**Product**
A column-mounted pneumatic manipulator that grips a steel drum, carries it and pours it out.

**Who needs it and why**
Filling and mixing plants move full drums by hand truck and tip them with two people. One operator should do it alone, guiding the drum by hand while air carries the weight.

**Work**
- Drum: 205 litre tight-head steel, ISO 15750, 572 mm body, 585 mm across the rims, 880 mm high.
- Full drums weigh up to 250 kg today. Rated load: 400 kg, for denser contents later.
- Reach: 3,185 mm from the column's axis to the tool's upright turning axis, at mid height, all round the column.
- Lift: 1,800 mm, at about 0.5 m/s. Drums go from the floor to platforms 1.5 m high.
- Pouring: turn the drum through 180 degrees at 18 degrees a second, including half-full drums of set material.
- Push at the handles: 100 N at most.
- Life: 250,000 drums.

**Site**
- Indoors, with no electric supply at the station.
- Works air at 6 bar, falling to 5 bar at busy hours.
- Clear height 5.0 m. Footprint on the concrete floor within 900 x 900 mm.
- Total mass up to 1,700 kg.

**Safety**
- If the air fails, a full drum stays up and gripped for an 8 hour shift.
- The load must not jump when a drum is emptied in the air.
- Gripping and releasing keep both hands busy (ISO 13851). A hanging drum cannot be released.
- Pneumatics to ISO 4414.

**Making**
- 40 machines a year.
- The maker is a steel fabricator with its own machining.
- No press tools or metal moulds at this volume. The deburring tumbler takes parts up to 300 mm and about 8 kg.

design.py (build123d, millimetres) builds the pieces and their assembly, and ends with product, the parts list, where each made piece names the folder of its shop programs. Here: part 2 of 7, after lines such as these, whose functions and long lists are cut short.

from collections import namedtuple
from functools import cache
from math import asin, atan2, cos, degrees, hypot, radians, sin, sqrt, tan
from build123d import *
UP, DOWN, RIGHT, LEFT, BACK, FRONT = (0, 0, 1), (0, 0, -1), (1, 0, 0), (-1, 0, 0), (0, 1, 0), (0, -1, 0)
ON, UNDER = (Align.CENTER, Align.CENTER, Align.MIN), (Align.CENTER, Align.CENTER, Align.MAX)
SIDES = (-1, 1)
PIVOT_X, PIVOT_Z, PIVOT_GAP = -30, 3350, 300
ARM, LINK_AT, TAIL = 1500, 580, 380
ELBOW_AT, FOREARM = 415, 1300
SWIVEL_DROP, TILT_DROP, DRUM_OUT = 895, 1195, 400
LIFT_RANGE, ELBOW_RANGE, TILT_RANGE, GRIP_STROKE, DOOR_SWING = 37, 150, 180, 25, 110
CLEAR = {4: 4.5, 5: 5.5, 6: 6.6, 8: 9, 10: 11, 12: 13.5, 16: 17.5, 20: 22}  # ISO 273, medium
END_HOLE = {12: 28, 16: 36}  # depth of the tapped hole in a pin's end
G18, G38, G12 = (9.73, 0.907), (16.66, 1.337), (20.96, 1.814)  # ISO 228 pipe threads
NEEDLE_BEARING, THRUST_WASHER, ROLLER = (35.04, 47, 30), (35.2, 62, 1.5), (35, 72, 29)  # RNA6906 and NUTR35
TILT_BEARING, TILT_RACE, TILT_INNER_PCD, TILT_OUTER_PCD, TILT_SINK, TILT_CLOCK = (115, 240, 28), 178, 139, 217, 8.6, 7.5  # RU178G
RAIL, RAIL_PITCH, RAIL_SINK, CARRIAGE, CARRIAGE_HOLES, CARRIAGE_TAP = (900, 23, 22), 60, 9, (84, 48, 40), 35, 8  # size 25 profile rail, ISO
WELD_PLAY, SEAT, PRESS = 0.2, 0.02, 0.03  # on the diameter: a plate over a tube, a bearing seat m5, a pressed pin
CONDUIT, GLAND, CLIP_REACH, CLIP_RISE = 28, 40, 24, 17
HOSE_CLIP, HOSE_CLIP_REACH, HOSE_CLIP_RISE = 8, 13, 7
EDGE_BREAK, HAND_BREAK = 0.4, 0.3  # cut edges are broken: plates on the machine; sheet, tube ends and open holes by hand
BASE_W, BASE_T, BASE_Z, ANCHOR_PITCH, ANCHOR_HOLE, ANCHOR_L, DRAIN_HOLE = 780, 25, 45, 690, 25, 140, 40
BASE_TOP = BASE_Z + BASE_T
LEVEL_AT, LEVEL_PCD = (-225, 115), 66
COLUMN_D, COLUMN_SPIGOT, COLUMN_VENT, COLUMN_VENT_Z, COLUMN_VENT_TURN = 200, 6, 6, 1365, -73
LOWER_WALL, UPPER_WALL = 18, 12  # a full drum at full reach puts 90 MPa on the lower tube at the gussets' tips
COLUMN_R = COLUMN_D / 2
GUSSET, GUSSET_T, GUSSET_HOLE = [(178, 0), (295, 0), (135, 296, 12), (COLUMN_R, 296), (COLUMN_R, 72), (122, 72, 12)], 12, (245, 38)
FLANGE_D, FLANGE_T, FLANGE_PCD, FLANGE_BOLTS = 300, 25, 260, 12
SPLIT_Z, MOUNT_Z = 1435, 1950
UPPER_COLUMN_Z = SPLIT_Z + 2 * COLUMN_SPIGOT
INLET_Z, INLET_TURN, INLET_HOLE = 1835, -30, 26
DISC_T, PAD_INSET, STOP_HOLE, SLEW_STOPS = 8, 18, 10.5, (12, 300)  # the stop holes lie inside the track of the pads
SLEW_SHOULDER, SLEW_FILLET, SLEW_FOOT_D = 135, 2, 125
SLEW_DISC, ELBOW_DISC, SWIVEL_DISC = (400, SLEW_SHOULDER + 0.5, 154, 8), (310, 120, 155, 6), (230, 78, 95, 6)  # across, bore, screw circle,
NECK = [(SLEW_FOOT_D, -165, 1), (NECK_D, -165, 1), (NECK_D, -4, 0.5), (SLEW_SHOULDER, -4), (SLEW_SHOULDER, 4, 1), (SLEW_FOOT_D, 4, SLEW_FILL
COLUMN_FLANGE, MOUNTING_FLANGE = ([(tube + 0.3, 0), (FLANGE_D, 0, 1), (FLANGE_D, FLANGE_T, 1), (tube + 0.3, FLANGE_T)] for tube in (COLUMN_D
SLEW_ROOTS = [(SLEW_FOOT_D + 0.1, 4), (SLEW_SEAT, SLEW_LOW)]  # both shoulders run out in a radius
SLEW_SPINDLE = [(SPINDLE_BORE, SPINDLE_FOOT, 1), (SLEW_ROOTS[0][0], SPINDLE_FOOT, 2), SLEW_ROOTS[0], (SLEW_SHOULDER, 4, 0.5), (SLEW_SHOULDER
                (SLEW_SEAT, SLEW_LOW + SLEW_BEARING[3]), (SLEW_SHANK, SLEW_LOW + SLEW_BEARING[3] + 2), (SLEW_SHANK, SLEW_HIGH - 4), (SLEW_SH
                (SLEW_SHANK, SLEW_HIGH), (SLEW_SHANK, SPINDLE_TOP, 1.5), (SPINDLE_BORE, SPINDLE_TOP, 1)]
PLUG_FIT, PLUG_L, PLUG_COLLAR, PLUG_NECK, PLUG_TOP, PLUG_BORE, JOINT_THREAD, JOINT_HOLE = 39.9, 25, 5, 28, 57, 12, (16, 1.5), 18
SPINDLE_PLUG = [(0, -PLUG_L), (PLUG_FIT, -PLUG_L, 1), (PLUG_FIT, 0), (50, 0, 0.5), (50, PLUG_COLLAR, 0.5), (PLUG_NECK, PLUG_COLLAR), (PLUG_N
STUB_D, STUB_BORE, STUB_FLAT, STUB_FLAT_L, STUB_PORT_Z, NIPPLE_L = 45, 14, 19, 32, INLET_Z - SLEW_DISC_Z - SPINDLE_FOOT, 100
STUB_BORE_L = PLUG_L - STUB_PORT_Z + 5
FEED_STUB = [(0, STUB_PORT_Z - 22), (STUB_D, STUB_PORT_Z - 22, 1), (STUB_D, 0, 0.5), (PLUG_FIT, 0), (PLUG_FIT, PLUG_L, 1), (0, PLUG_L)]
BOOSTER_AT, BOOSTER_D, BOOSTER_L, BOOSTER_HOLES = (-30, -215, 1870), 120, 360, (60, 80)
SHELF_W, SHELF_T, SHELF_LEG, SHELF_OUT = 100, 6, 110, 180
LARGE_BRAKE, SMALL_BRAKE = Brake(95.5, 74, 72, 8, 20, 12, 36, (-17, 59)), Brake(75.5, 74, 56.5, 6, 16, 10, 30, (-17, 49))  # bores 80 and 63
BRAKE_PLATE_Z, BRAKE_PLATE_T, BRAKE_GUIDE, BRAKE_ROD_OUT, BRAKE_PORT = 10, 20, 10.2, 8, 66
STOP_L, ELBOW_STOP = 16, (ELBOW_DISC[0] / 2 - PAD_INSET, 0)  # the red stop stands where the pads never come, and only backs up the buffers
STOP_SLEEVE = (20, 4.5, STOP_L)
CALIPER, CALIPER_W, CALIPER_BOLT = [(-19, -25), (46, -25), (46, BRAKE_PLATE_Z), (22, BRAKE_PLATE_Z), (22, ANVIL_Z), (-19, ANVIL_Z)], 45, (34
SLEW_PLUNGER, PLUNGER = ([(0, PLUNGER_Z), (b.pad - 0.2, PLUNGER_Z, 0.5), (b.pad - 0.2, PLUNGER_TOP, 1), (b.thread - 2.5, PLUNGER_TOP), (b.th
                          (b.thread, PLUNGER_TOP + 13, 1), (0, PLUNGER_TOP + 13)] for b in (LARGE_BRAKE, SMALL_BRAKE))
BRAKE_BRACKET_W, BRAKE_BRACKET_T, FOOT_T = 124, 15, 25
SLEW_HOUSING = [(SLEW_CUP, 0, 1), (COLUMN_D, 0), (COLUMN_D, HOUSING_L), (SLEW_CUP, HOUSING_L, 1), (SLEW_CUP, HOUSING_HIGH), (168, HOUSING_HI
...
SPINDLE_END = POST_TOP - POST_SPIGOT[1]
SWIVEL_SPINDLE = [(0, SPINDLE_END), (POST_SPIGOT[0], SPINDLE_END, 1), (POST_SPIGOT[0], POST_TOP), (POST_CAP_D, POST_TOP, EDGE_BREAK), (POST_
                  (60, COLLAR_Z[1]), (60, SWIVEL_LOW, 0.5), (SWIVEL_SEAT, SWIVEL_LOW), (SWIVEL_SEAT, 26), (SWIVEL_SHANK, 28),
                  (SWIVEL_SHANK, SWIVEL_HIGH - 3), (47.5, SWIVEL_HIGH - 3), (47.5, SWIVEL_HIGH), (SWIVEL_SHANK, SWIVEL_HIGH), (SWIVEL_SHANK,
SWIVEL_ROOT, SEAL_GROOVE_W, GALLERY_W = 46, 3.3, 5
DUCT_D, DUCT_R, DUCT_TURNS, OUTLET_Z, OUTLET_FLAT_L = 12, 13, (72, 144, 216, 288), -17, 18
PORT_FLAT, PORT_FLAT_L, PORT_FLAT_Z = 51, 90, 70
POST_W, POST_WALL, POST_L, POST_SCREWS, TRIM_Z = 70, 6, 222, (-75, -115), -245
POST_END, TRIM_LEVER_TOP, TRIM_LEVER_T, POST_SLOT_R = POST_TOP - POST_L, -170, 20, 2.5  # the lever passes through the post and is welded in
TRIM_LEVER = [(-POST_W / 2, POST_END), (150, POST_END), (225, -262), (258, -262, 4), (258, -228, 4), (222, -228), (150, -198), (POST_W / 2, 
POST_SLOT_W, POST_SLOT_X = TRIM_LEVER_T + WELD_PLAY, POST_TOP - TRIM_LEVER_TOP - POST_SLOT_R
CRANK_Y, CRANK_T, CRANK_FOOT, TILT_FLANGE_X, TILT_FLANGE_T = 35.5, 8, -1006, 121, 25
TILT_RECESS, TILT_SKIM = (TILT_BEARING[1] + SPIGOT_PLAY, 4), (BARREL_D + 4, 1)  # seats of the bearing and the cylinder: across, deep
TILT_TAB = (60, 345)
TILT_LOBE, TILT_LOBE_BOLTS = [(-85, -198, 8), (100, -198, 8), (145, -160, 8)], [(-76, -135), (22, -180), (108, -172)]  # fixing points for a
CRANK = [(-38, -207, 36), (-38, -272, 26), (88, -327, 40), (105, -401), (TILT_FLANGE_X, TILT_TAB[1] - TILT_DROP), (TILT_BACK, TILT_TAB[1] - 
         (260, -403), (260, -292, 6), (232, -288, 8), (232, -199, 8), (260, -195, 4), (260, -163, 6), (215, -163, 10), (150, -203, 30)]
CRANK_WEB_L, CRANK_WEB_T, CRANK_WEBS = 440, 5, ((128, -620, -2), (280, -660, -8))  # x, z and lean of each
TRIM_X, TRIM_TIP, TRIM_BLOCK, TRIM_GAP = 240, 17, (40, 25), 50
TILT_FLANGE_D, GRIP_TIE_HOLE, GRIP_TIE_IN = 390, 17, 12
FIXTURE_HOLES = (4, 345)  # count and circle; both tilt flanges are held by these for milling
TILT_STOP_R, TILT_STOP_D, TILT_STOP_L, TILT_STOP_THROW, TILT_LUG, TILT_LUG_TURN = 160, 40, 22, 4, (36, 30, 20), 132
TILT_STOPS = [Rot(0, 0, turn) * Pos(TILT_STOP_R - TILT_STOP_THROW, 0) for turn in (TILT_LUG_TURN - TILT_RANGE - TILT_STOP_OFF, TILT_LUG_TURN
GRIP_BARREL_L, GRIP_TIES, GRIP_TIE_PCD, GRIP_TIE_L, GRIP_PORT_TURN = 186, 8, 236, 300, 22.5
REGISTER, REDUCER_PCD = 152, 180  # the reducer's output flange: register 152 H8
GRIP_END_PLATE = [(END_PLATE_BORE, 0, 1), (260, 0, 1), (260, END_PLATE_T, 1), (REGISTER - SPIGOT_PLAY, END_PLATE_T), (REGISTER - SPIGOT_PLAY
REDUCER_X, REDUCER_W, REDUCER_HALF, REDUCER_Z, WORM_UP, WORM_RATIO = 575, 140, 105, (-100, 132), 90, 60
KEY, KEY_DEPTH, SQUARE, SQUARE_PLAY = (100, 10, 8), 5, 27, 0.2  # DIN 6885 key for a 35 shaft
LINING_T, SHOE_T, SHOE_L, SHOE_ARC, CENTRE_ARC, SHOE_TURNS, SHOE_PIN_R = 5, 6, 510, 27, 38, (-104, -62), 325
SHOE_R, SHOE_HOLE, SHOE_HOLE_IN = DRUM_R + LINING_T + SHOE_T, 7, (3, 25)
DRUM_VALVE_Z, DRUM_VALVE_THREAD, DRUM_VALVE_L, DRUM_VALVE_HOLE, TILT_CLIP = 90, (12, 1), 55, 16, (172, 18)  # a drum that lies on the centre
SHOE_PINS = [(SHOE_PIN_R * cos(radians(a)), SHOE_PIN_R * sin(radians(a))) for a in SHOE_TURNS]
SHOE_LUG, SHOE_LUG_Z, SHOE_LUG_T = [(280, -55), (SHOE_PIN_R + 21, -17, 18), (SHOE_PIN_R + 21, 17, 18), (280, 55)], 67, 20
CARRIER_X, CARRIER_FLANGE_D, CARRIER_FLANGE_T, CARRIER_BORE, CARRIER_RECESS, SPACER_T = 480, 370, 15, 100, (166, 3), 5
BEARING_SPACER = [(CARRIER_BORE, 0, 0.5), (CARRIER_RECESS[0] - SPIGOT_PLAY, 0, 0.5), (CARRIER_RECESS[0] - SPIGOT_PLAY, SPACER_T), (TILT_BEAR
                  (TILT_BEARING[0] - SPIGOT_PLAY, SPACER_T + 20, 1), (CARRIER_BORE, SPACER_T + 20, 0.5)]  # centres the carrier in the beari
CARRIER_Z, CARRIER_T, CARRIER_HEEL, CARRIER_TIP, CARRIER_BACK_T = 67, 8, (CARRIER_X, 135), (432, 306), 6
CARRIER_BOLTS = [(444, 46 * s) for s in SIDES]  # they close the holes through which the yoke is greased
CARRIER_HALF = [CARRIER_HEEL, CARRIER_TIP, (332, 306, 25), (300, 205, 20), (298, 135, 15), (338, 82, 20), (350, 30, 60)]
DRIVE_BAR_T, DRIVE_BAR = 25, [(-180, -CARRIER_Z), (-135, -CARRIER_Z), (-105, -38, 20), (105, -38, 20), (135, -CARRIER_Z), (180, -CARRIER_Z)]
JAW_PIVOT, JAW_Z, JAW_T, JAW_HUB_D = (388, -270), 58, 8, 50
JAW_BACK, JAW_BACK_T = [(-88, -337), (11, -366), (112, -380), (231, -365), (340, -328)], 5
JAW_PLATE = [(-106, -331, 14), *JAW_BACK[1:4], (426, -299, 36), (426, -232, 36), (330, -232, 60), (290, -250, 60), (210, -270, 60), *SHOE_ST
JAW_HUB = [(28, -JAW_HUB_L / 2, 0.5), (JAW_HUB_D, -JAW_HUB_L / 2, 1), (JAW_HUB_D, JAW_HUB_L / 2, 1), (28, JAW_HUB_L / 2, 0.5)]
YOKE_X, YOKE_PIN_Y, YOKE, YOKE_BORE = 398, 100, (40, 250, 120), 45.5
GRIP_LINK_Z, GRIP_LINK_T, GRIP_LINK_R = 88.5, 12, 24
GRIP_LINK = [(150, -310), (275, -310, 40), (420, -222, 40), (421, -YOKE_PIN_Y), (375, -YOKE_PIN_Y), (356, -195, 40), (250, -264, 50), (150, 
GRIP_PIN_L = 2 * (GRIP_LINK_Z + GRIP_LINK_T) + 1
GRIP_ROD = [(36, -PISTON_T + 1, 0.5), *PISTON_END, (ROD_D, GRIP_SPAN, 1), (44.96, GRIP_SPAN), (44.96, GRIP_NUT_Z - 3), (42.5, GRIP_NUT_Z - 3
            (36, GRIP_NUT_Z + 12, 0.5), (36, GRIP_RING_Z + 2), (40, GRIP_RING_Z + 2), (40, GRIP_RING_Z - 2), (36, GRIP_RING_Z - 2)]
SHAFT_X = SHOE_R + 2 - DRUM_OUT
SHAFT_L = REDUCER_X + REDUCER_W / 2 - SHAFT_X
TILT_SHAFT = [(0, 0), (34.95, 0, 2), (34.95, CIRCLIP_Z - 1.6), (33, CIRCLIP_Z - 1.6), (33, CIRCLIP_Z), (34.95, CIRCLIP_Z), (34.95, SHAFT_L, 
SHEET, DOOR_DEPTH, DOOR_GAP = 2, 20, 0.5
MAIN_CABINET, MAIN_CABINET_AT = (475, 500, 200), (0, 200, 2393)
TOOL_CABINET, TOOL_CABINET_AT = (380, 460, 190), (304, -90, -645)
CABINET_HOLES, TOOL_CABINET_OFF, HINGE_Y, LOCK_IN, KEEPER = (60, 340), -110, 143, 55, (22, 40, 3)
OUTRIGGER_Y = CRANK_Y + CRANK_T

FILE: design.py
STATION_BAR, STATION_BAR_X = (28, 6), 846
RELEASE_BOX, RELEASE_Z, RELEASE_HOLES, BUTTON_PLATE_T = (42, 50, 48), -1298, 38, 4


# ---- Sketches, holes and places

def polar(r, angle):
    return r * cos(radians(angle)), r * sin(radians(angle))


def circle_of(count, pcd, start=0):
    return [polar(pcd / 2, start + 360 * k / count) for k in range(count)]


def corners_of(width, height):
    return [(i * width / 2, j * height / 2) for i in SIDES for j in SIDES]


def at(x=0, y=0, z=0, way=UP, across=None):
    """A place whose z axis points along way."""
    return Location(Plane((x, y, z), x_dir=across or (RIGHT if abs(way[0]) < 1e-9 else (-way[1], way[0], 0)), z_dir=way))


def upright(y, x=0, z=0):
    """Stands a plate in the XZ plane, with its back at y."""
    return at(x, y, z, FRONT)


def both_sides(inner, thickness, x=0, z=0):
    """Two upright plates, with their inner faces at -inner and +inner."""
    return [upright(-inner, x, z), upright(inner + thickness, x, z)]


def outward(y, x=0, z=0):
    """Two places at -y and +y that face away from each other."""
    return [at(x, -y, z, FRONT), at(x, y, z, BACK)]


def rounded_path(corners, closed=True):
    """Lines through the corners, with an arc wherever a corner has a radius."""
    spots, runs = [Vector(*c[:2]) for c in corners], []
    for k, (corner, spot) in enumerate(zip(corners, spots)):
        if len(corner) < 3:
            runs.append([spot])
            continue
        before, after = (spots[k - 1] - spot).normalized(), (spots[(k + 1) % len(spots)] - spot).normalized()
        half, radius = radians(before.get_angle(after)) / 2, corner[2]
        runs.append([spot + before * (radius / tan(half)), spot + (before + after).normalized() * (radius / sin(half) - radius), spot + after * (radius / tan(half))])
    edges = []
    for k, run in enumerate(runs):
        if len(run) == 3:
            edges.append(Edge.make_three_point_arc(*run))
        if closed or k + 1 < len(runs):
            edges.append(Edge.make_line(run[-1], runs[(k + 1) % len(runs)][0]))
    return Wire(edges)


def outline(corners):
    face = Face(rounded_path(corners))
    return face if face.normal_at().Z > 0 else Face(rounded_path(corners[::-1]))


def section_corners(corners):
    """The corners of a turned piece's section, in the XZ plane."""
    spots, points = [Vector(c[0] / 2, 0, c[1]) for c in corners], []
    for k, (corner, spot) in enumerate(zip(corners, spots)):
        neighbours = (spots[k - 1], spots[(k + 1) % len(spots)])
        points += [spot + (n - spot).normalized() * corner[2] for n in neighbours] if len(corner) > 2 else [spot]
    return points


def half_section(corners):
    return Face(Wire.make_polygon(section_corners(corners)))


def folded_section(line, thickness, radius):
    """The section of bent sheet whose outside follows the line, turning left at each bend."""
    spots = [Vector(*p) for p in line]
    normals = [Vector(0, 0, 1).cross(b - a).normalized() for a, b in zip(spots, spots[1:])]
    mitres = [normals[0], *((a + b) / (1 + a.dot(b)) for a, b in zip(normals, normals[1:])), normals[-1]]
    inside = [tuple(p + m * thickness)[:2] for p, m in zip(spots, mitres)]
    return outline([line[0], *((*p, radius + thickness) for p in line[1:-1]), line[-1], inside[-1], *((*p, radius) for p in inside[-2:0:-1]), inside[0]])


def u_line(width, depth):
    return [(-width / 2, depth), (-width / 2, 0), (width / 2, 0), (width / 2, depth)]


def u_section(width, depth, thickness=SHEET):
    return Plane.XZ * folded_section(u_line(width, depth), thickness, thickness)


def end_outline(width, depth, thickness=SHEET):
    """What closes the end of a U."""
    half = width / 2 - thickness
    return outline([(-half, thickness, thickness), (half, thickness, thickness), (half, depth), (-half, depth)])


def through(diameter, *spots):
    """Holes right through the part that is being built."""
    with Locations(*spots or [(0, 0)]):
        Hole(diameter / 2)


def blind(diameter, depth, *places):
    """Holes that go in against each place's z axis."""
    with Locations(*places):
        Cylinder(diameter / 2, depth, align=UNDER, mode=Mode.SUBTRACT)


def boss(diameter, height, *places):
    with Locations(*places or [(0, 0, 0)]):
        Cylinder(diameter / 2, height, align=ON)


def break_sheet_edges(sheet, thickness=SHEET):
    """Chamfers the cut outline of the bent sheet that is being built, inside and out."""
    across = lambda edge: abs(edge.length - thickness) < 0.001
    rims = [face for face in sheet.faces() if any(across(edge) for edge in face.edges())]
    chamfer([edge for face in rims for edge in face.edges() if not across(edge)], HAND_BREAK)


def break_holes(plate, diameter):
    """Countersinks both rims of the holes of one size in the plate that is being built."""
    chamfer([edge for edge in plate.edges().filter_by(GeomType.CIRCLE) if edge.is_closed and abs(2 * edge.radius - diameter) < 0.001], HAND_BREAK)


def break_edges(plate):
    """Chamfers the outline of the plate that is being built, on both faces."""
    faces = plate.faces().sort_by(Axis.Z)
    chamfer(faces[0].outer_wire().edges() + faces[-1].outer_wire().edges(), EDGE_BREAK)


def hexagon(flats, z=0):
    return Pos(0, 0, z) * outline(circle_of(6, flats / cos(radians(30))))


def limit_reach(lift):
    """From the limit rod's swivel block to its eye (x, z), with the arms raised by lift."""
    return PIVOT_X + LIMIT_AT * cos(radians(lift)) - LIMIT_PIVOT[0], PIVOT_Z - PIVOT_GAP + LIMIT_AT * sin(radians(lift)) - LIMIT_PIVOT[2]


# ---- Shapes that several pieces share

def round_tube(diameter, wall, length):
    with BuildPart() as tube:
        boss(diameter, length)
        through(diameter - 2 * wall)
    return tube.part


def box_tube(width, height, wall, start, end):
    """Cold-formed hollow section along x."""
    with BuildPart() as tube:
        with BuildSketch(Plane.YZ.offset(start)):
            RectangleRounded(width, height, 2 * wall)
            RectangleRounded(width - 2 * wall, height - 2 * wall, wall, mode=Mode.SUBTRACT)
        extrude(amount=end - start)
        chamfer([edge for face in tube.faces().filter_by(Axis.X) for edge in face.edges()], HAND_BREAK)
    return tube.part


def flat_plate(corners, thickness):
    with BuildPart() as plate:
        extrude(outline(corners), thickness)
    return plate.part


def flat_bar(length, width, thickness, diameter=0, spots=()):
    with BuildPart() as bar:
        Box(length, width, thickness, align=ON)
        if diameter:
            through(diameter, *spots)
    return bar.part


def turned(section):
    with BuildPart() as piece:
        revolve(half_section(section), Axis.Z)
    return piece.part


def pin_section(diameter, length, bore=0):
    return [(bore, -length / 2), (diameter, -length / 2, 1), (diameter, length / 2, 1), (bore, length / 2)]


def tapped_pin(diameter, length, thread):
    """Ground shafting, with a tapped hole in each end for the bolt of its end washer."""
    with BuildPart() as pin:
        revolve(half_section(pin_section(diameter, length)), Axis.Z)
        blind(thread, END_HOLE[thread], at(z=length / 2), at(z=-length / 2, way=DOWN))
    return pin.part


FLANGE_HOLES = circle_of(FLANGE_BOLTS, FLANGE_PCD, 15)


def bolted_flange(section):
    with BuildPart() as flange:
        revolve(half_section(section), Axis.Z)
        through(CLEAR[16], *FLANGE_HOLES)
    return flange.part


def brake_disc(diameter, bore, pcd, screw, stops=()):
    with BuildPart() as disc:
        boss(diameter, DISC_T)
        break_edges(disc)
        through(bore)
        through(CLEAR[screw], *circle_of(6, pcd))
        if stops:
            through(STOP_HOLE, *stops)
            break_holes(disc, STOP_HOLE)
    return disc.part


def brake_seat(size=SMALL_BRAKE, frame=Location()):
    """The notch for a brake cylinder, and the holes for the two shoulder screws beside it."""
    with Locations(frame):
        Box(size.side + 1.5, size.side + 1.5, 4 * FOOT_T, mode=Mode.SUBTRACT)
    through(BRAKE_GUIDE, *[frame * Pos(size.ear[0], s * size.ear[1]) for s in SIDES])


def head_port(port, radius, turn=0):
    """A tapped port in a head's rim, with its airways into the cylinder."""
    (size, _), across, along = port
    mouth = Rot(0, 0, turn) * at(radius, 0, HEAD_T / 2, RIGHT)
    blind(size, PORT_DEPTH, mouth)
    blind(across, radius - AIRWAY_R + across, mouth)
    blind(along, HEAD_H - HEAD_T / 2, Rot(0, 0, turn) * at(AIRWAY_R, 0, HEAD_H))


def cylinder_head(section, port=SMALL_PORT):
    with BuildPart() as head:
        revolve(half_section(section), Axis.Z)
        split(bisect_by=Plane.YZ.offset(HEAD_FLAT), keep=Keep.BOTTOM)
        head_port(port, HEAD_FLAT)
    return head.part


# ---- Base and column

def make_base_plate():
    with BuildPart() as plate:
        with BuildSketch():
            RectangleRounded(BASE_W, BASE_W, 8)
        extrude(amount=BASE_T)
        break_edges(plate)
        through(ANCHOR_HOLE, *corners_of(ANCHOR_PITCH, ANCHOR_PITCH))
        through(DRAIN_HOLE)  # drains the column
        break_holes(plate, DRAIN_HOLE)
        blind(5, 14, *[Pos(LEVEL_AT) * at(*p, BASE_T) for p in circle_of(3, LEVEL_PCD)])
    return plate.part


def make_gusset():
    with BuildPart() as gusset:
        extrude(outline(GUSSET), GUSSET_T)
        through(10, GUSSET_HOLE)
    return gusset.part


def make_lower_column():
    with BuildPart() as column:
        add(round_tube(COLUMN_D, LOWER_WALL, SPLIT_Z + COLUMN_SPIGOT - BASE_TOP))  # its end centres the upper column
        blind(COLUMN_VENT, 2 * LOWER_WALL, at(COLUMN_R, 0, COLUMN_VENT_Z - BASE_TOP, RIGHT))
    return column.part


def make_upper_column():
    with BuildPart() as column:
        add(round_tube(COLUMN_D, UPPER_WALL, MOUNT_Z - COLUMN_SPIGOT - UPPER_COLUMN_Z))
        blind(INLET_HOLE, 2 * UPPER_WALL, at(COLUMN_R, 0, INLET_Z - UPPER_COLUMN_Z, RIGHT))  # the feed nipple goes in here
    return column.part


def make_column_flange():
    return bolted_flange(COLUMN_FLANGE)


def make_mounting_flange():
    return bolted_flange(MOUNTING_FLANGE)


def make_slew_neck():
    with BuildPart() as neck:
        revolve(half_section(NECK), Axis.Z)
        blind(8, 18, *[at(*p, -DISC_T / 2) for p in circle_of(6, SLEW_DISC[2])])
    return neck.part


def make_slew_spindle():
    with BuildPart() as spindle:
        revolve(half_section(SLEW_SPINDLE), Axis.Z)  # its bore carries the air to the rotary joint
        rims = spindle.edges().filter_by(GeomType.CIRCLE)
        fillet([rims.filter_by_position(Axis.Z, z - 0.1, z + 0.1).sort_by(SortBy.RADIUS)[0] for _, z in SLEW_ROOTS], SLEW_FILLET)
    return spindle.part


def make_spindle_plug():
    with BuildPart() as plug:
        revolve(half_section(SPINDLE_PLUG), Axis.Z)
        through(PLUG_BORE)
        blind(JOINT_THREAD[0], JOINT_HOLE, at(z=PLUG_TOP))
    return plug.part


STUB_PORT = at(STUB_FLAT, 0, STUB_PORT_Z, RIGHT)


def make_feed_stub():
    with BuildPart() as stub:
        revolve(half_section(FEED_STUB), Axis.Z)
        with Locations(STUB_PORT):
            Box(STUB_D, STUB_FLAT_L, STUB_D, align=ON, mode=Mode.SUBTRACT)
        blind(STUB_BORE, STUB_BORE_L, at(z=PLUG_L))
        blind(G38[0], STUB_FLAT, STUB_PORT)  # G3/8
    return stub.part


def make_slew_disc():
    return brake_disc(*SLEW_DISC, circle_of(*SLEW_STOPS))


SHELF_LINE = [(SHELF_OUT, 0), (0, 0), (0, -SHELF_LEG)]


def make_booster_shelf():
    with BuildPart() as shelf:
        extrude(Plane.XZ * folded_section(SHELF_LINE, SHELF_T, 1.5 * SHELF_T), SHELF_W / 2, both=True)
        through(CLEAR[8], *[(-BOOSTER_AT[1] - COLUMN_R + y, x) for x, y in corners_of(*BOOSTER_HOLES)])
    return shelf.part


# ---- Fork

def make_slew_housing():
    with BuildPart() as housing:
        revolve(half_section(SLEW_HOUSING), Axis.Z)
        blind(5, 14, *[at(*p, 0, DOWN) for p in circle_of(*SEAL_BOLTS)])
    return housing.part


def make_seal_carrier():
    with BuildPart() as carrier:
        revolve(half_section(SEAL_CARRIER), Axis.Z)
        through(CLEAR[5], *circle_of(*SEAL_BOLTS))
    return carrier.part


def make_fork_foot():
    with BuildPart() as foot:
        extrude(outline(FOOT), FOOT_T)
        through(COLUMN_D + WELD_PLAY)
        brake_seat(LARGE_BRAKE, Rot(0, 0, -90) * Pos(SLEW_DISC[0] / 2 - PAD_INSET, 0))
    return foot.part


def make_cylinder_lug():
    root, pin = -sqrt(COLUMN_R**2 - LUG_Y**2), (CYLINDER_X, CYLINDER_PIN_Z - FOOT_TOP)
    with BuildPart() as lug:
        extrude(outline([(pin[0], 0), (root, 0), (root, LUG_H), (-220, LUG_H), (pin[0], pin[1] + LUG_R - 1)]), LUG_T)
        boss(2 * LUG_R, LUG_T, pin)
        break_edges(lug)
        through(PIN, pin)
    return lug.part


def make_foot_rib():
    with BuildPart() as rib:
        extrude(outline(FOOT_RIB), RIB_T)
        through(25, RIB_HOLE)
    return rib.part


def make_fork_base():
    with BuildPart() as base:
        extrude(outline(FORK_BASE), FORK_BASE_T)
        break_edges(base)
        through(FORK_BORE)  # the upper bearing goes in here
        blind(6, 16, *[at(*p, FORK_BASE_T) for p in corners_of(*COVER_HOLES)])
    return base.part


def make_fork_upright():
    with BuildPart() as plate:
        extrude(outline(UPRIGHT), UPRIGHT_T)
        break_edges(plate)
        through(PIN)
        with BuildSketch():  # the lower pin moves along this slot to level the head
            with Locations((0, -PIVOT_GAP)):
                SlotOverall(*LEVEL_SLOT)
        extrude(amount=UPRIGHT_T, mode=Mode.SUBTRACT)
        through(10, UPRIGHT_BOLT, *[(x, LEVEL_BLOCK_Z - PIVOT_Z + y) for x, y in corners_of(2 * LEVEL_BLOCK_X, LEVEL_BLOCK_HOLES)])
        through(8, *UPRIGHT_HOLES)
        break_holes(plate, 8)
    return plate.part


def make_fork_back():
    """The rail's bed, along x. The rail lies in a groove, whose sides take the lift brake's moment."""
    with BuildPart() as back:
        with BuildSketch():
            Rectangle(BED_L, FORK_BACK_W, align=(Align.MIN, Align.CENTER))
            with Locations(*[(FORK_Z - BED_Z + z, 0) for z in FORK_TIES]):
                Rectangle(FORK_TIE_H, 2 * FORK_Y)
        extrude(amount=FORK_BACK_T)
        break_edges(back)
        with Locations((0, 0, RAIL_SEAT)):
            Box(BED_L, RAIL_SEAT_W, FORK_BACK_T, align=(Align.MIN, Align.CENTER, Align.MIN), mode=Mode.SUBTRACT)
        with Locations((FORK_LAP_AT, 0, 0)):
            Box(FORK_LAP_W, FORK_BACK_W, FORK_LAP, align=ON, mode=Mode.SUBTRACT)
        through(6, *[(z - BED_Z, 0) for z in BED_HOLES])
    return back.part


def make_slew_cover():
    with BuildPart() as cover:
        with BuildSketch():
            RectangleRounded(COVER_W, COVER_W, 15)
            Circle(FORK_BORE / 2 + 3)
        extrude(amount=COVER_T)
        through(PLUG_NECK + 2)
        through(CLEAR[6], *corners_of(*COVER_HOLES))
        through(6, *circle_of(2, JOINT_HOLES, 90))
    return cover.part


def make_cabinet_bracket():
    with BuildPart() as bracket:
        Box(BRACKET_W, MAIN_CABINET_AT[1], BRACKET_T, align=(Align.CENTER, Align.MIN, Align.MIN))
        through(COLUMN_D)
        blind(8, 20, *[at(s * CABINET_HOLES[0] / 2, MAIN_CABINET_AT[1], BRACKET_T / 2, BACK) for s in SIDES])
    return bracket.part


def make_limit_cheek():
    with BuildPart() as cheek:
        extrude(outline(LIMIT_CHEEK), LIMIT_CHEEK_T)
        through(20)
        through(6, (LOCK_PLATE_SCREW, 0))
    return cheek.part


def make_limit_gusset():
    return flat_plate(LIMIT_GUSSET, LIMIT_GUSSET_T)


def make_pivot_lock_plate():
    with BuildPart() as plate:
        extrude(outline(LOCK_PLATE), LOCK_PLATE_T)
        extrude(hexagon(DOG_SCREW_FLATS + 0.4), LOCK_PLATE_T, mode=Mode.SUBTRACT)
        through(CLEAR[6], (LOCK_PLATE_SCREW, 0))
    return plate.part


def make_limit_block():
    with BuildPart() as block:
        Box(*LIMIT_BLOCK)
        through(20.5)
        through(LIMIT_DOG + 0.5, at(way=BACK))
    return block.part


def make_levelling_bar():
    with BuildPart() as bar:
        extrude(outline(LEVEL_BAR), LEVEL_BAR_T)
        break_edges(bar)
        through(PIN, (0, 0), (0, -PIVOT_GAP))
    return bar.part


def make_levelling_block():
    with BuildPart() as block:
        Box(*LEVEL_BLOCK, align=ON)
        through(CLEAR[10], *[(0, s * LEVEL_BLOCK_HOLES / 2) for s in SIDES])
        through(12, at(z=LEVEL_SCREW_UP, way=RIGHT))
    return block.part


# ---- Cylinders

def cylinder_end_plate():
    with BuildPart() as plate:
        with BuildSketch():
            RectangleRounded(END_PLATE_W, END_PLATE_W, 18)
        extrude(amount=END_PLATE_T)
        through(CLEAR[12], *corners_of(TIE_PITCH, TIE_PITCH))
    return plate.part


def make_cylinder_foot_plate():
    with BuildPart() as plate:
        add(cylinder_end_plate())
        through(FOOT_PLATE_BORE)
    return plate.part


def make_cylinder_top_plate():
    with BuildPart() as plate:
        add(cylinder_end_plate())
        through(WIPER_D)
        through(8, *circle_of(2, TIE_PITCH - 16, 90))  # for lifting eyes
    return plate.part


def make_cylinder_eye():
    top = CYLINDER_Z - CYLINDER_PIN_Z
    with BuildPart() as eye:
        extrude(outline([polar(EYE_R, -20), (EYE_W / 2, top), (-EYE_W / 2, top), polar(EYE_R, 200)]), EYE_T)
        boss(2 * EYE_R, EYE_T)
        through(PIN)
    return eye.part


def make_blind_head():
    return cylinder_head(BLIND_HEAD)


def make_rod_head():
    return cylinder_head(ROD_HEAD, LARGE_PORT)


def make_grip_head():
    return cylinder_head(GRIP_HEAD)


def make_shaft_head():
    with BuildPart() as head:
        add(cylinder_head(SHAFT_HEAD))
        head_port(TEST_PORT, BARREL_D / 2, -90)
    return head.part


def barrel_section(length):
    return [(BORE, 0, 1.5), (BARREL_D, 0), (BARREL_D, length), (BORE, length, 1.5)]


def make_lift_barrel():
    return turned(barrel_section(LIFT_BARREL_L))


def make_grip_barrel():
    return turned(barrel_section(GRIP_BARREL_L))


def make_piston():
    return turned(PISTON)


def make_lift_rod():
    return turned(LIFT_ROD)


def make_grip_rod():
    return turned(GRIP_ROD)  # hollow: the tilt shaft runs through it


def make_grip_end_plate():
    with BuildPart() as plate:
        revolve(half_section(GRIP_END_PLATE), Axis.Z)
        through(CLEAR[10], *circle_of(GRIP_TIES, GRIP_TIE_PCD))
        through(10, *circle_of(4, REDUCER_PCD, 45))
    return plate.part


# ---- Slide

def slotted_plate(corners, bolts):
    with BuildPart() as plate:
        extrude(outline(corners), SLIDE_T)
        break_edges(plate)
        with BuildSketch():
            with Locations((SLOT_X, 0)):
                RectangleRounded(SLOT_L, 2 * (TRACK_Z + STRIP_LIP), 10)
        extrude(amount=SLIDE_T, mode=Mode.SUBTRACT)
        through(SMALL_PIN, (0, -CROSS_DROP))
        through(6, *[(SLOT_X + x, y) for x, y in corners_of(STRIP_PITCH, 2 * (TRACK_Z + STRIP_HOLE_Y))])
        through(CLEAR[12], *[(SLIDE_BOLT_X, z) for z in bolts])
    return plate.part


def make_slide_plate():
    return slotted_plate(SLIDE_PLATE, SLIDE_BOLTS)


def make_far_slide_plate():
    return slotted_plate(FAR_SLIDE_PLATE, FAR_SLIDE_BOLTS)


def make_wear_strip():
    holes = [at(s * STRIP_PITCH / 2, STRIP_HOLE_Y, STRIP_T) for s in SIDES]
    with BuildPart() as strip:
        extrude(Plane.YZ * outline([(0, -SLIDE_T), (STRIP_LIP, -SLIDE_T), (STRIP_LIP, 0), (STRIP_W, 0), (STRIP_W, STRIP_T), (0, STRIP_T)]), STRIP_L / 2, both=True)
        through(CLEAR[6], *holes)
        blind(11, STRIP_SINK, *holes)
    return strip.part

def make_slide_bridge():
    with BuildPart() as block:
        extrude(outline(SLIDE_BRIDGE), SLIDE_BLOCK_T)
        break_edges(block)
        holes = [at(x, z + y, SLIDE_BLOCK_T) for z in CARRIAGES for x, y in corners_of(CARRIAGE_HOLES, CARRIAGE_HOLES)]
        through(CLEAR[6], *holes)
        blind(11, CARRIAGE_SINK, *holes)
        through(LOCK_ROD_HOLE, at(-LOCK_ROD_Y, BRIDGE_ARM_Z, SLIDE_BLOCK_T / 2, BACK))
        blind(12, 20, *[at(s * SLIDE_Y, z, SLIDE_BLOCK_T / 2, (s, 0, 0)) for s, bolts in zip(SIDES, (FAR_SLIDE_BOLTS, SLIDE_BOLTS)) for z in bolts])
    return block.part


def make_lift_brake_rod():
    with BuildPart() as rod:
        revolve(half_section(LOCK_ROD), Axis.Z)
        blind(12, END_HOLE[12], at(way=DOWN))
    return rod.part


def make_lift_brake_shelf():
    with BuildPart() as shelf:
        extrude(outline(LOCK_SHELF), LOCK_SHELF_T)
        with Locations(*[(LOCK_SKIM_X, LOCK_ROD_Y, z) for z in (0, LOCK_SHELF_T)]):  # both seats are milled square to the rail
            Box(2 * ROD_LOCK_D, 2 * ROD_LOCK_D, 2 * LOCK_SKIM, align=(Align.MAX, Align.CENTER, Align.CENTER), mode=Mode.SUBTRACT)
        through(LOCK_ROD_D + 7, (LOCK_ROD_X, LOCK_ROD_Y))
        through(6, *[(LOCK_ROD_X + x, LOCK_ROD_Y + y) for x, y in corners_of(ROD_LOCK_HOLES, ROD_LOCK_HOLES)])
    return shelf.part


def make_cross_spindle():
    with BuildPart() as spindle:
        revolve(half_section(CROSS_SPINDLE), Axis.Z)
        Box(100, CROSS_FLATS, 100, mode=Mode.INTERSECT)
        through(30.5, at(way=BACK))
        blind(12, 24, at(z=CROSS_END), at(z=-CROSS_END, way=DOWN))
    return spindle.part


# ---- Parallelogram

def arm_tube(bosses, sleeves):
    with BuildPart() as arm:
        add(box_tube(ARM_W, ARM_W, ARM_WALL, -ARM_OVER, ARM + ARM_OVER))
        through(BOSS_PILOT, *[at(x, way=BACK) for x in bosses])
        through(SLEEVE_HOLE, *[at(x, way=BACK) for x in sleeves])
    return arm.part


def make_lower_arm():
    return arm_tube((LIMIT_AT, LINK_AT), LOWER_SLEEVES)


def make_upper_arm():
    with BuildPart() as arm:
        add(arm_tube((0, LINK_AT), UPPER_SLEEVES))
        blind(6, 2 * ARM_WALL, *[at(x, CLIP_REACH, -ARM_W / 2, DOWN) for x in ARM_CLIPS])
    return arm.part


def make_arm_boss():
    return turned(ARM_BOSS)


def make_arm_sleeve():
    return turned(ARM_SLEEVE)


def make_arm_cap():
    side = ARM_W - 2 * (ARM_WALL + ARM_CAP_GAP)
    with BuildPart() as cap:
        with BuildSketch():
            RectangleRounded(side, side, ARM_WALL)
        extrude(amount=ARM_CAP_T)
        through(ARM_CAP_VENT, (0, ARM_CAP_VENT_Z))
    return cap.part


def make_limit_boss():
    with BuildPart() as stub:
        revolve(half_section(LIMIT_BOSS), Axis.Z)
        floor = LIMIT_BOSS_L + ROD_END_W - ROD_END_BOLT_L - 3
        revolve(half_section([(0, floor - 5.85), (19.5, floor), (20, floor), (20, LIMIT_BOSS_L), (0, LIMIT_BOSS_L)]), Axis.Z, mode=Mode.SUBTRACT)
        blind(16, ROD_END_BOLT_L + 6, at(z=LIMIT_BOSS_L))
    return stub.part


def make_limit_pad():
    with BuildPart() as pad:
        extrude(outline(LIMIT_PAD), LIMIT_PAD_T)
        through(LIMIT_BOSS_D + WELD_PLAY, (LIMIT_AT, 0))
    return pad.part


def make_tail_plate():
    with BuildPart() as plate:
        extrude(outline(TAIL_PLATE), TAIL_T)
        boss(2 * TAIL_R, TAIL_T, (-TAIL, 0))
        break_edges(plate)
        through(PIN, (-TAIL, 0))
        through(BOSS_D + WELD_PLAY)
        through(16, TAIL_BOLT)
        through(8, (-260, 60), (110, 10))  # tooling holes
    return plate.part


def make_arm_link():
    side = [(LINK_R - 1, -PIVOT_GAP), (LINK_WAIST, LINK_TAPER - PIVOT_GAP, 150), (LINK_WAIST, -LINK_TAPER, 150), (LINK_R - 1, 0)]
    with BuildPart() as link:
        extrude(outline(side + [(-x, *rest) for x, *rest in side[::-1]]), LINK_T)
        boss(2 * LINK_R, LINK_T, (0, 0), (0, -PIVOT_GAP))
        break_edges(link)
        through(PIN, (0, 0), (0, -PIVOT_GAP))
    return link.part


FORK_PIN_Y, HEAD_PIN_Y, CYLINDER_PIN_Y = FORK_Y + UPRIGHT_T + LEVEL_BAR_T, FORK_Y + CHEEK_T, LUG_Y + LUG_T


def make_fork_pin():
    return tapped_pin(PIN, 2 * FORK_PIN_Y, 16)


def make_arm_pin():
    return tapped_pin(PIN, 2 * HEAD_PIN_Y, 16)


def make_roller_axle():
    return tapped_pin(PIN, 2 * TAIL_Y, 16)


def make_cylinder_pin():
    return turned(pin_section(PIN, 2 * CYLINDER_PIN_Y, 16))


ROLLER_Y = ARM_W / 2 - THRUST_WASHER[2] - ROLLER[2] - 0.5


def make_roller_spacer():
    return round_tube(45, 4.5, 2 * ROLLER_Y)


WEIGHT_SPOTS = [(WEIGHT_AT[0] + x, WEIGHT_AT[1] + z) for x, z in circle_of(4, WEIGHT_PCD, WEIGHT_CLOCK)]


def make_counterweight_arm():
    with BuildPart() as arm:
        extrude(outline(WEIGHT_ARM), WEIGHT_ARM_T)
        break_edges(arm)
        through(CLEAR[20], *WEIGHT_SPOTS)
        through(CLEAR[16], TAIL_BOLT)
        through(CLEAR[10], *WEIGHT_ARM_HOLES)
        break_holes(arm, CLEAR[10])
    return arm.part


WEIGHT_HALF = [(WEIGHT_D - 2, WEIGHT_T / 2, 2), (WEIGHT_HUB + 2, WEIGHT_T / 2, 3), (WEIGHT_HUB, WEIGHT_PITCH / 2), (0, WEIGHT_PITCH / 2)]
WEIGHT_CASTING = [*[(d, -z, *edge) for d, z, *edge in WEIGHT_HALF[::-1]], (WEIGHT_D, 0), *WEIGHT_HALF]


def make_counterweight_disc():
    with BuildPart() as disc:
        revolve(half_section(WEIGHT_CASTING), Axis.Z)
        through(21)
    return disc.part


def make_clamp_lug():
    return flat_bar(*CLAMP_LUG, CLEAR[12])


def make_clamp_saddle():
    return flat_bar(*CLAMP_SADDLE)


def make_clamp_bar():
    return flat_bar(*CLAMP_BAR, CLEAR[12], [(0, s * CLAMP_Y) for s in SIDES])


# ---- Head, elbow and forearm

def make_head_cheek():
    with BuildPart() as cheek:
        extrude(outline(CHEEK), CHEEK_T)
        boss(2 * CHEEK_R, CHEEK_T, (0, -PIVOT_GAP))
        break_edges(cheek)
        through(PIN, (0, 0), (0, -PIVOT_GAP))
    return cheek.part


def make_head_plate():
    return flat_bar(HEAD_BOX, 2 * FORK_Y, HEAD_PLATE_T, ELBOW_D + WELD_PLAY, [(ELBOW_AT - HEAD_NOSE + HEAD_BOX / 2, 0)])


def make_head_web():
    return flat_bar(2 * FORK_Y, HEAD_TOP - HEAD_BOTTOM - 2 * HEAD_PLATE_T, HEAD_PLATE_T, 10)  # the hole vents the box


def make_elbow_housing():
    with BuildPart() as housing:
        revolve(half_section(ELBOW_HOUSING), Axis.Z)
        blind(6, 14, *[at(*p, ELBOW_FOOT, DOWN) for p in circle_of(6, ELBOW_DISC[2])])
        blind(6, 18, *[at(*p, HEAD_TOP) for p in circle_of(3, ELBOW_DISC[2])])
    return housing.part


def make_elbow_cover():
    with BuildPart() as cover:
        boss(ELBOW_D, ELBOW_COVER_T)
        through(ELBOW_COVER_HOLE)
        through(CLEAR[6], *circle_of(3, ELBOW_DISC[2]))
    return cover.part


def make_elbow_disc():
    return brake_disc(*ELBOW_DISC, [ELBOW_STOP])


def make_elbow_stop():
    return round_tube(*STOP_SLEEVE)


def make_buffer_plate():
    with BuildPart() as plate:
        extrude(outline(BUFFER_PLATE + [(x, -y, *r) for x, y, *r in BUFFER_PLATE[::-1]]), BUFFER_PLATE_T / 2, both=True)
        blind(10, BUFFER_STUD + 5, *BUFFERS)
    return plate.part


def socketed(section, floor):
    """A turned hub with a slot across it for the forearm's end."""
    with BuildPart() as hub:
        revolve(half_section(section), Axis.Z)
        with Locations(floor):
            Box(HUB_D, SOCKET_H, HUB_D, align=ON, mode=Mode.SUBTRACT)
    return hub.part


def make_elbow_spindle():
    return socketed(ELBOW_SPINDLE, at(HUB_SOCKET, 0, FOREARM_Z, RIGHT))


def make_forearm():
    with BuildPart() as arm:
        add(box_tube(FOREARM_W, FOREARM_H, ARM_WALL, HUB_SOCKET, FOREARM - NOSE_SOCKET))
        blind(6, 2 * ARM_WALL, *[at(x, CLIP_REACH, -FOREARM_H / 2, DOWN) for x in FOREARM_CLIPS])
    return arm.part


def make_forearm_nose():
    return socketed(NOSE, at(-NOSE_SOCKET, 0, FOREARM_Z, LEFT))


def make_nose_gusset():
    return flat_plate(NOSE_GUSSET, NOSE_GUSSET_T)


def make_nose_cap():
    with BuildPart() as cap:
        boss(NOSE_CAP_D, NOSE_CAP_T)
    return cap.part


def make_drop_tube():
    return round_tube(DROP_D, DROP_WALL, SWIVEL_DROP + HUB_LOW - SWIVEL_TOP - DROP_FLANGE_T)


def make_drop_flange():
    with BuildPart() as flange:
        boss(SWIVEL_FLANGE_D, DROP_FLANGE_T)
        through(DROP_FLANGE_BORE)
        through(8, *circle_of(6, SWIVEL_PCD))
    return flange.part


# ---- Brakes

def make_elbow_brake_bracket():
    axis, half = PAD_INSET - ELBOW_DISC[0] / 2, BRAKE_BRACKET_W / 2
    with BuildPart() as bracket:
        extrude(outline([(axis + 35, -50), (-50, -half), (0, -half, 6), (0, half, 6), (-50, half), (axis + 35, 50)]), BRAKE_BRACKET_T)
        through(HUB_D, (axis, 0))
        brake_seat()
    return bracket.part


def make_swivel_brake_bracket():
    axis, half = PAD_INSET - SWIVEL_DISC[0] / 2, BRAKE_BRACKET_W / 2
    with BuildPart() as bracket:
        extrude(outline([(axis + 15, -40), (axis + 25, -half, 6), (0, -half, 6), (0, half, 6), (axis + 25, half, 6), (axis + 15, 40)]), BRAKE_BRACKET_T)
        through(POST_CAP_D, (axis, 0))
        brake_seat()
    return bracket.part


def brake_plate(size):
    half, ear = size.side / 2 + 0.25, size.ear[1] + 9.5
    side = [(max(half, CALIPER[1][0]), half, 8), (8, half, 5), (-2, ear, 5), (-half, ear, 5)]
    with BuildPart() as plate:
        extrude(outline(side + [(x, -y, r) for x, y, r in side[::-1]]), BRAKE_PLATE_T)
        through(size.pad)  # guides the plunger
        through(size.screw, *corners_of(size.holes, size.holes))
        through(8, *[(x, s * y) for x, y in (size.ear, CALIPER_BOLT) for s in SIDES])
    return plate.part


def make_slew_brake_plate():
    return brake_plate(LARGE_BRAKE)


def make_brake_plate():
    return brake_plate(SMALL_BRAKE)


def make_brake_caliper():
    with BuildPart() as caliper:
        extrude(Plane.XZ * outline(CALIPER), CALIPER_W / 2, both=True)
        through(CLEAR[8], *[(CALIPER_BOLT[0], s * CALIPER_BOLT[1]) for s in SIDES])
    return caliper.part


def make_slew_brake_plunger():
    return turned(SLEW_PLUNGER)


def make_brake_plunger():
    return turned(PLUNGER)


# ---- Swivel

COVER_FLAT, COVER_FLAT_L = at(PORT_FLAT, 0, SWIVEL_COVER_Z, RIGHT), 80


def make_swivel_housing():
    with BuildPart() as housing:
        revolve(half_section(SWIVEL_HOUSING), Axis.Z)
        for z in GALLERIES:
            low, high = z - RELIEF_W / 2, z + RELIEF_W / 2
            revolve(half_section([(SWIVEL_BORE, low - RELIEF_RAMP), (RELIEF_D, low), (RELIEF_D, high), (SWIVEL_BORE, high + RELIEF_RAMP)]), Axis.Z, mode=Mode.SUBTRACT)
        with Locations(at(0, PORT_FLAT, PORT_FLAT_Z, BACK)):
            Box(SWIVEL_D, PORT_FLAT_L, SWIVEL_D, align=ON, mode=Mode.SUBTRACT)
        blind(G18[0], 11, *[at(0, PORT_FLAT, z, BACK) for z in GALLERIES])  # G1/8
        blind(GALLERY_W, PORT_FLAT - 20, *[at(0, PORT_FLAT, z, BACK) for z in GALLERIES])
        with Locations(COVER_FLAT):
            Box(SWIVEL_D, COVER_FLAT_L, SWIVEL_D, align=ON, mode=Mode.SUBTRACT)
        blind(4, 10, *[COVER_FLAT * Pos(*p) for p in corners_of(*SWIVEL_COVER_HOLES)])
        through(CLEAR[8], *circle_of(6, SWIVEL_PCD))
        blind(6, 14, *[at(*p, DISC_T / 2, DOWN) for p in circle_of(6, SWIVEL_DISC[2])])
    return housing.part


def make_swivel_cover():
    return flat_bar(*SWIVEL_COVER, CLEAR[4], corners_of(*SWIVEL_COVER_HOLES))


def make_swivel_disc():
    return brake_disc(*SWIVEL_DISC)


def make_swivel_spindle():
    with BuildPart() as spindle:
        revolve(half_section(SWIVEL_SPINDLE), Axis.Z)
        with BuildSketch(Plane.XZ):
            for heights, width in ((GALLERIES, GALLERY_W), (SWIVEL_SEALS, SEAL_GROOVE_W)):
                with Locations(*[(SWIVEL_ROOT / 2, z) for z in heights]):
                    Rectangle(5, width, align=(Align.MIN, Align.CENTER))
        revolve(axis=Axis.Z, mode=Mode.SUBTRACT)
        blind(DUCT_WELL[0], DUCT_WELL[1] - SPINDLE_END, at(z=SPINDLE_END, way=DOWN))
        for turn, z in zip(DUCT_TURNS, GALLERIES):  # each gallery has its own duct down to a G1/8 outlet on a flat
            outlet = Rot(0, 0, turn) * at(OUTLET_FLAT, 0, OUTLET_Z, RIGHT)
            with Locations(outlet):
                Box(COLLAR_D, OUTLET_FLAT_L, COLLAR_D, align=ON, mode=Mode.SUBTRACT)
            blind(DUCT_D, z + 3 - DUCT_WELL[1], Rot(0, 0, turn) * at(DUCT_R, 0, DUCT_WELL[1], DOWN))
            blind(4, SWIVEL_ROOT / 2 - DUCT_R, Rot(0, 0, turn) * at(SWIVEL_ROOT / 2, 0, z, RIGHT))
            blind(G18[0], 10, outlet)
            blind(6, OUTLET_FLAT - DUCT_R, outlet)
    return spindle.part


# ---- Tool frame

def make_tool_post():
    with BuildPart() as post:
        add(box_tube(POST_W, POST_W, POST_WALL, 0, POST_L))
        with BuildSketch():
            with Locations((POST_SLOT_X, 0)):
                RectangleRounded(POST_L, POST_SLOT_W, POST_SLOT_R, align=(Align.MIN, Align.CENTER))
        extrude(amount=POST_W, both=True, mode=Mode.SUBTRACT)
        through(SMALL_PIN, at(POST_TOP - TRIM_Z, way=BACK))
        blind(6, 2 * POST_WALL, *[at(POST_TOP - z, 0, -POST_W / 2, DOWN) for z in POST_SCREWS])  # hose ties go on these screws
    return post.part


def make_trim_lever():
    with BuildPart() as lever:
        extrude(outline(TRIM_LEVER), TRIM_LEVER_T)
        through(SMALL_PIN, (0, TRIM_Z))
    return lever.part


def make_crank_plate():
    with BuildPart() as plate:
        extrude(outline(CRANK), CRANK_T)
        break_edges(plate)
        through(SMALL_PIN, (0, TRIM_Z))
    return plate.part


def make_crank_web():
    return flat_bar(2 * CRANK_Y, CRANK_WEB_L, CRANK_WEB_T)


def make_trim_block():
    return flat_bar(TRIM_BLOCK[0], 2 * CRANK_Y, TRIM_BLOCK[1], 16)


def make_trim_pin():
    return tapped_pin(SMALL_PIN, 2 * OUTRIGGER_Y, 12)


def make_cabinet_spacer():
    depth = -TOOL_CABINET_AT[1] - OUTRIGGER_Y
    with BuildPart() as spacer:
        Box(BRACKET_W, depth, BRACKET_T, align=(Align.CENTER, Align.MIN, Align.MIN))
        blind(8, 20, *[at(s * CABINET_HOLES[0] / 2, 0, BRACKET_T / 2, FRONT) for s in SIDES])
    return spacer.part


def make_tilt_flange():
    with BuildPart() as flange:
        boss(TILT_FLANGE_D, TILT_FLANGE_T)
        extrude(outline([polar(TILT_FLANGE_D / 2, 25), TILT_TAB, (-TILT_TAB[0], TILT_TAB[1]), polar(TILT_FLANGE_D / 2, 155)]), TILT_FLANGE_T)
        extrude(outline([polar(TILT_FLANGE_D / 2, -130), *TILT_LOBE, polar(TILT_FLANGE_D / 2, -35)]), TILT_FLANGE_T)
        break_edges(flange)
        through(TILT_FLANGE_BORE)
        blind(*TILT_RECESS, at(way=DOWN))
        blind(*TILT_SKIM, at(z=TILT_FLANGE_T))
        blind(10, GRIP_TIE_HOLE, *[at(*p, TILT_FLANGE_T) for p in circle_of(GRIP_TIES, GRIP_TIE_PCD)])
        through(8, *circle_of(12, TILT_OUTER_PCD, TILT_CLOCK), *TILT_LOBE_BOLTS)
        through(6, (TILT_CLIP[0], TILT_CLIP[1] + HOSE_CLIP_REACH))
        through(CLEAR[16], *TILT_STOPS)
        through(CLEAR[6], *circle_of(*FIXTURE_HOLES))
    return flange.part


def make_tilt_stop():
    with BuildPart() as stop:
        boss(TILT_STOP_D, TILT_STOP_L, (TILT_STOP_THROW, 0, 0))
        through(16)
    return stop.part


def make_tilt_shaft():
    with BuildPart() as shaft:
        revolve(half_section(TILT_SHAFT), Axis.Z)
        with BuildSketch():
            Rectangle(2 * PIN, 2 * PIN)
            Rectangle(SQUARE - SQUARE_PLAY, SQUARE - SQUARE_PLAY, mode=Mode.SUBTRACT)
        extrude(amount=DRIVE_BAR_T, mode=Mode.SUBTRACT)
        with BuildSketch(Plane((0, PIN / 2 - KEY_DEPTH, REDUCER_X - SHAFT_X), x_dir=UP, z_dir=BACK)):
            SlotOverall(*KEY[:2])
        extrude(amount=KEY[2], mode=Mode.SUBTRACT)
        blind(12, END_HOLE[12], at(z=SHAFT_L))
    return shaft.part


# ---- Gripper

def make_carrier_flange():
    with BuildPart() as flange:
        boss(CARRIER_FLANGE_D, CARRIER_FLANGE_T)
        break_edges(flange)
        through(CARRIER_BORE)
        blind(*CARRIER_RECESS, at(z=CARRIER_FLANGE_T))
        through(8, *circle_of(12, TILT_INNER_PCD))
        through(6, (TILT_CLIP[1] + HOSE_CLIP_REACH, TILT_CLIP[0]))
        through(CLEAR[6], *circle_of(*FIXTURE_HOLES))
    return flange.part


def make_tilt_lug():
    return flat_bar(*TILT_LUG)


def make_bearing_spacer():
    with BuildPart() as spacer:
        revolve(half_section(BEARING_SPACER), Axis.Z)
        through(CLEAR[8], *circle_of(12, TILT_INNER_PCD))
    return spacer.part

def make_carrier_plate():
    with BuildPart() as plate:
        extrude(outline(CARRIER_HALF + [(x, -y, *r) for x, y, *r in CARRIER_HALF[::-1]]), CARRIER_T)
        break_edges(plate)
        through(SMALL_PIN, *[(JAW_PIVOT[0], s * JAW_PIVOT[1]) for s in SIDES])
        through(8, *CARRIER_BOLTS)
        with BuildSketch():  # the yoke's pins run in these slots
            with Locations(*[(YOKE_X - GRIP_STROKE / 2, s * YOKE_PIN_Y) for s in SIDES]):
                SlotCenterToCenter(GRIP_STROKE + 8, SMALL_PIN + 1)
        extrude(amount=CARRIER_T, mode=Mode.SUBTRACT)
    return plate.part


CARRIER_BACK_L = round(hypot(CARRIER_HEEL[0] - CARRIER_TIP[0], CARRIER_HEEL[1] - CARRIER_TIP[1])) - 1


def make_carrier_back():
    return flat_bar(CARRIER_BACK_L, 2 * CARRIER_Z, CARRIER_BACK_T, 8)


def make_drive_bar():
    with BuildPart() as bar:
        extrude(outline(DRIVE_BAR + [(x, -y, *r) for x, y, *r in DRIVE_BAR[::-1]]), DRIVE_BAR_T)
        break_edges(bar)
        Box(SQUARE, SQUARE, DRIVE_BAR_T, align=ON, mode=Mode.SUBTRACT)
    return bar.part


def make_yoke():
    with BuildPart() as yoke:
        Box(*YOKE)
        through(YOKE_BORE, at(way=RIGHT))
        through(SMALL_PIN - PRESS, *[(0, s * YOKE_PIN_Y) for s in SIDES])
    return yoke.part


def make_jaw_plate():
    with BuildPart() as plate:
        extrude(outline(JAW_PLATE), JAW_T)
        break_edges(plate)
        through(JAW_HUB_D + WELD_PLAY, JAW_PIVOT)
        through(SMALL_PIN - PRESS, *SHOE_PINS)
        through(10, (43, -328), (95, -340), (97, -316), (154, -345), (208, -319))
        break_holes(plate, 10)
    return plate.part


def make_jaw_back():
    with BuildPart() as back:
        extrude(Plane.XZ * folded_section(JAW_BACK, JAW_BACK_T, 1.5 * JAW_BACK_T), JAW_Z, both=True)
        break_sheet_edges(back, JAW_BACK_T)
    return back.part


def make_jaw_hub():
    return turned(JAW_HUB)


def make_grip_link():
    with BuildPart() as link:
        extrude(outline(GRIP_LINK), GRIP_LINK_T)
        boss(2 * GRIP_LINK_R, GRIP_LINK_T, SHOE_PINS[1], (YOKE_X, -YOKE_PIN_Y))
        through(SMALL_PIN + 0.2, SHOE_PINS[1], (YOKE_X, -YOKE_PIN_Y))
    return link.part


def make_jaw_pin():
    return tapped_pin(SMALL_PIN, 2 * (CARRIER_Z + CARRIER_T), 12)


def make_link_pin():
    return tapped_pin(SMALL_PIN, GRIP_PIN_L, 12)


SHOE_PIN_L = 2 * (SHOE_LUG_Z + SHOE_LUG_T) + 1


def make_shoe_pin():
    return tapped_pin(SMALL_PIN, SHOE_PIN_L, 12)


def shoe_holes(arc):
    """(degrees, z) of the hole in each corner."""
    return corners_of(arc - 2 * SHOE_HOLE_IN[0], SHOE_L - 2 * SHOE_HOLE_IN[1])


def rolled_strip(radius, thickness, arc, hole=0):
    """Rolled to the drum, about the z axis, with its middle on +x."""
    with BuildPart() as strip:
        with BuildSketch(Plane.XZ.rotated((0, 0, -arc / 2))):
            with Locations((radius + thickness / 2, 0)):
                Rectangle(thickness, SHOE_L)
        revolve(axis=Axis.Z, revolution_arc=arc)
        if hole:
            break_sheet_edges(strip, thickness)
            blind(hole, 2 * thickness, *[Rot(0, 0, turn) * at(radius + thickness, 0, z, RIGHT) for turn, z in shoe_holes(arc)])
            chamfer([edge for face in strip.faces() for rim in face.inner_wires() for edge in rim.edges()], HAND_BREAK)
    return strip.part
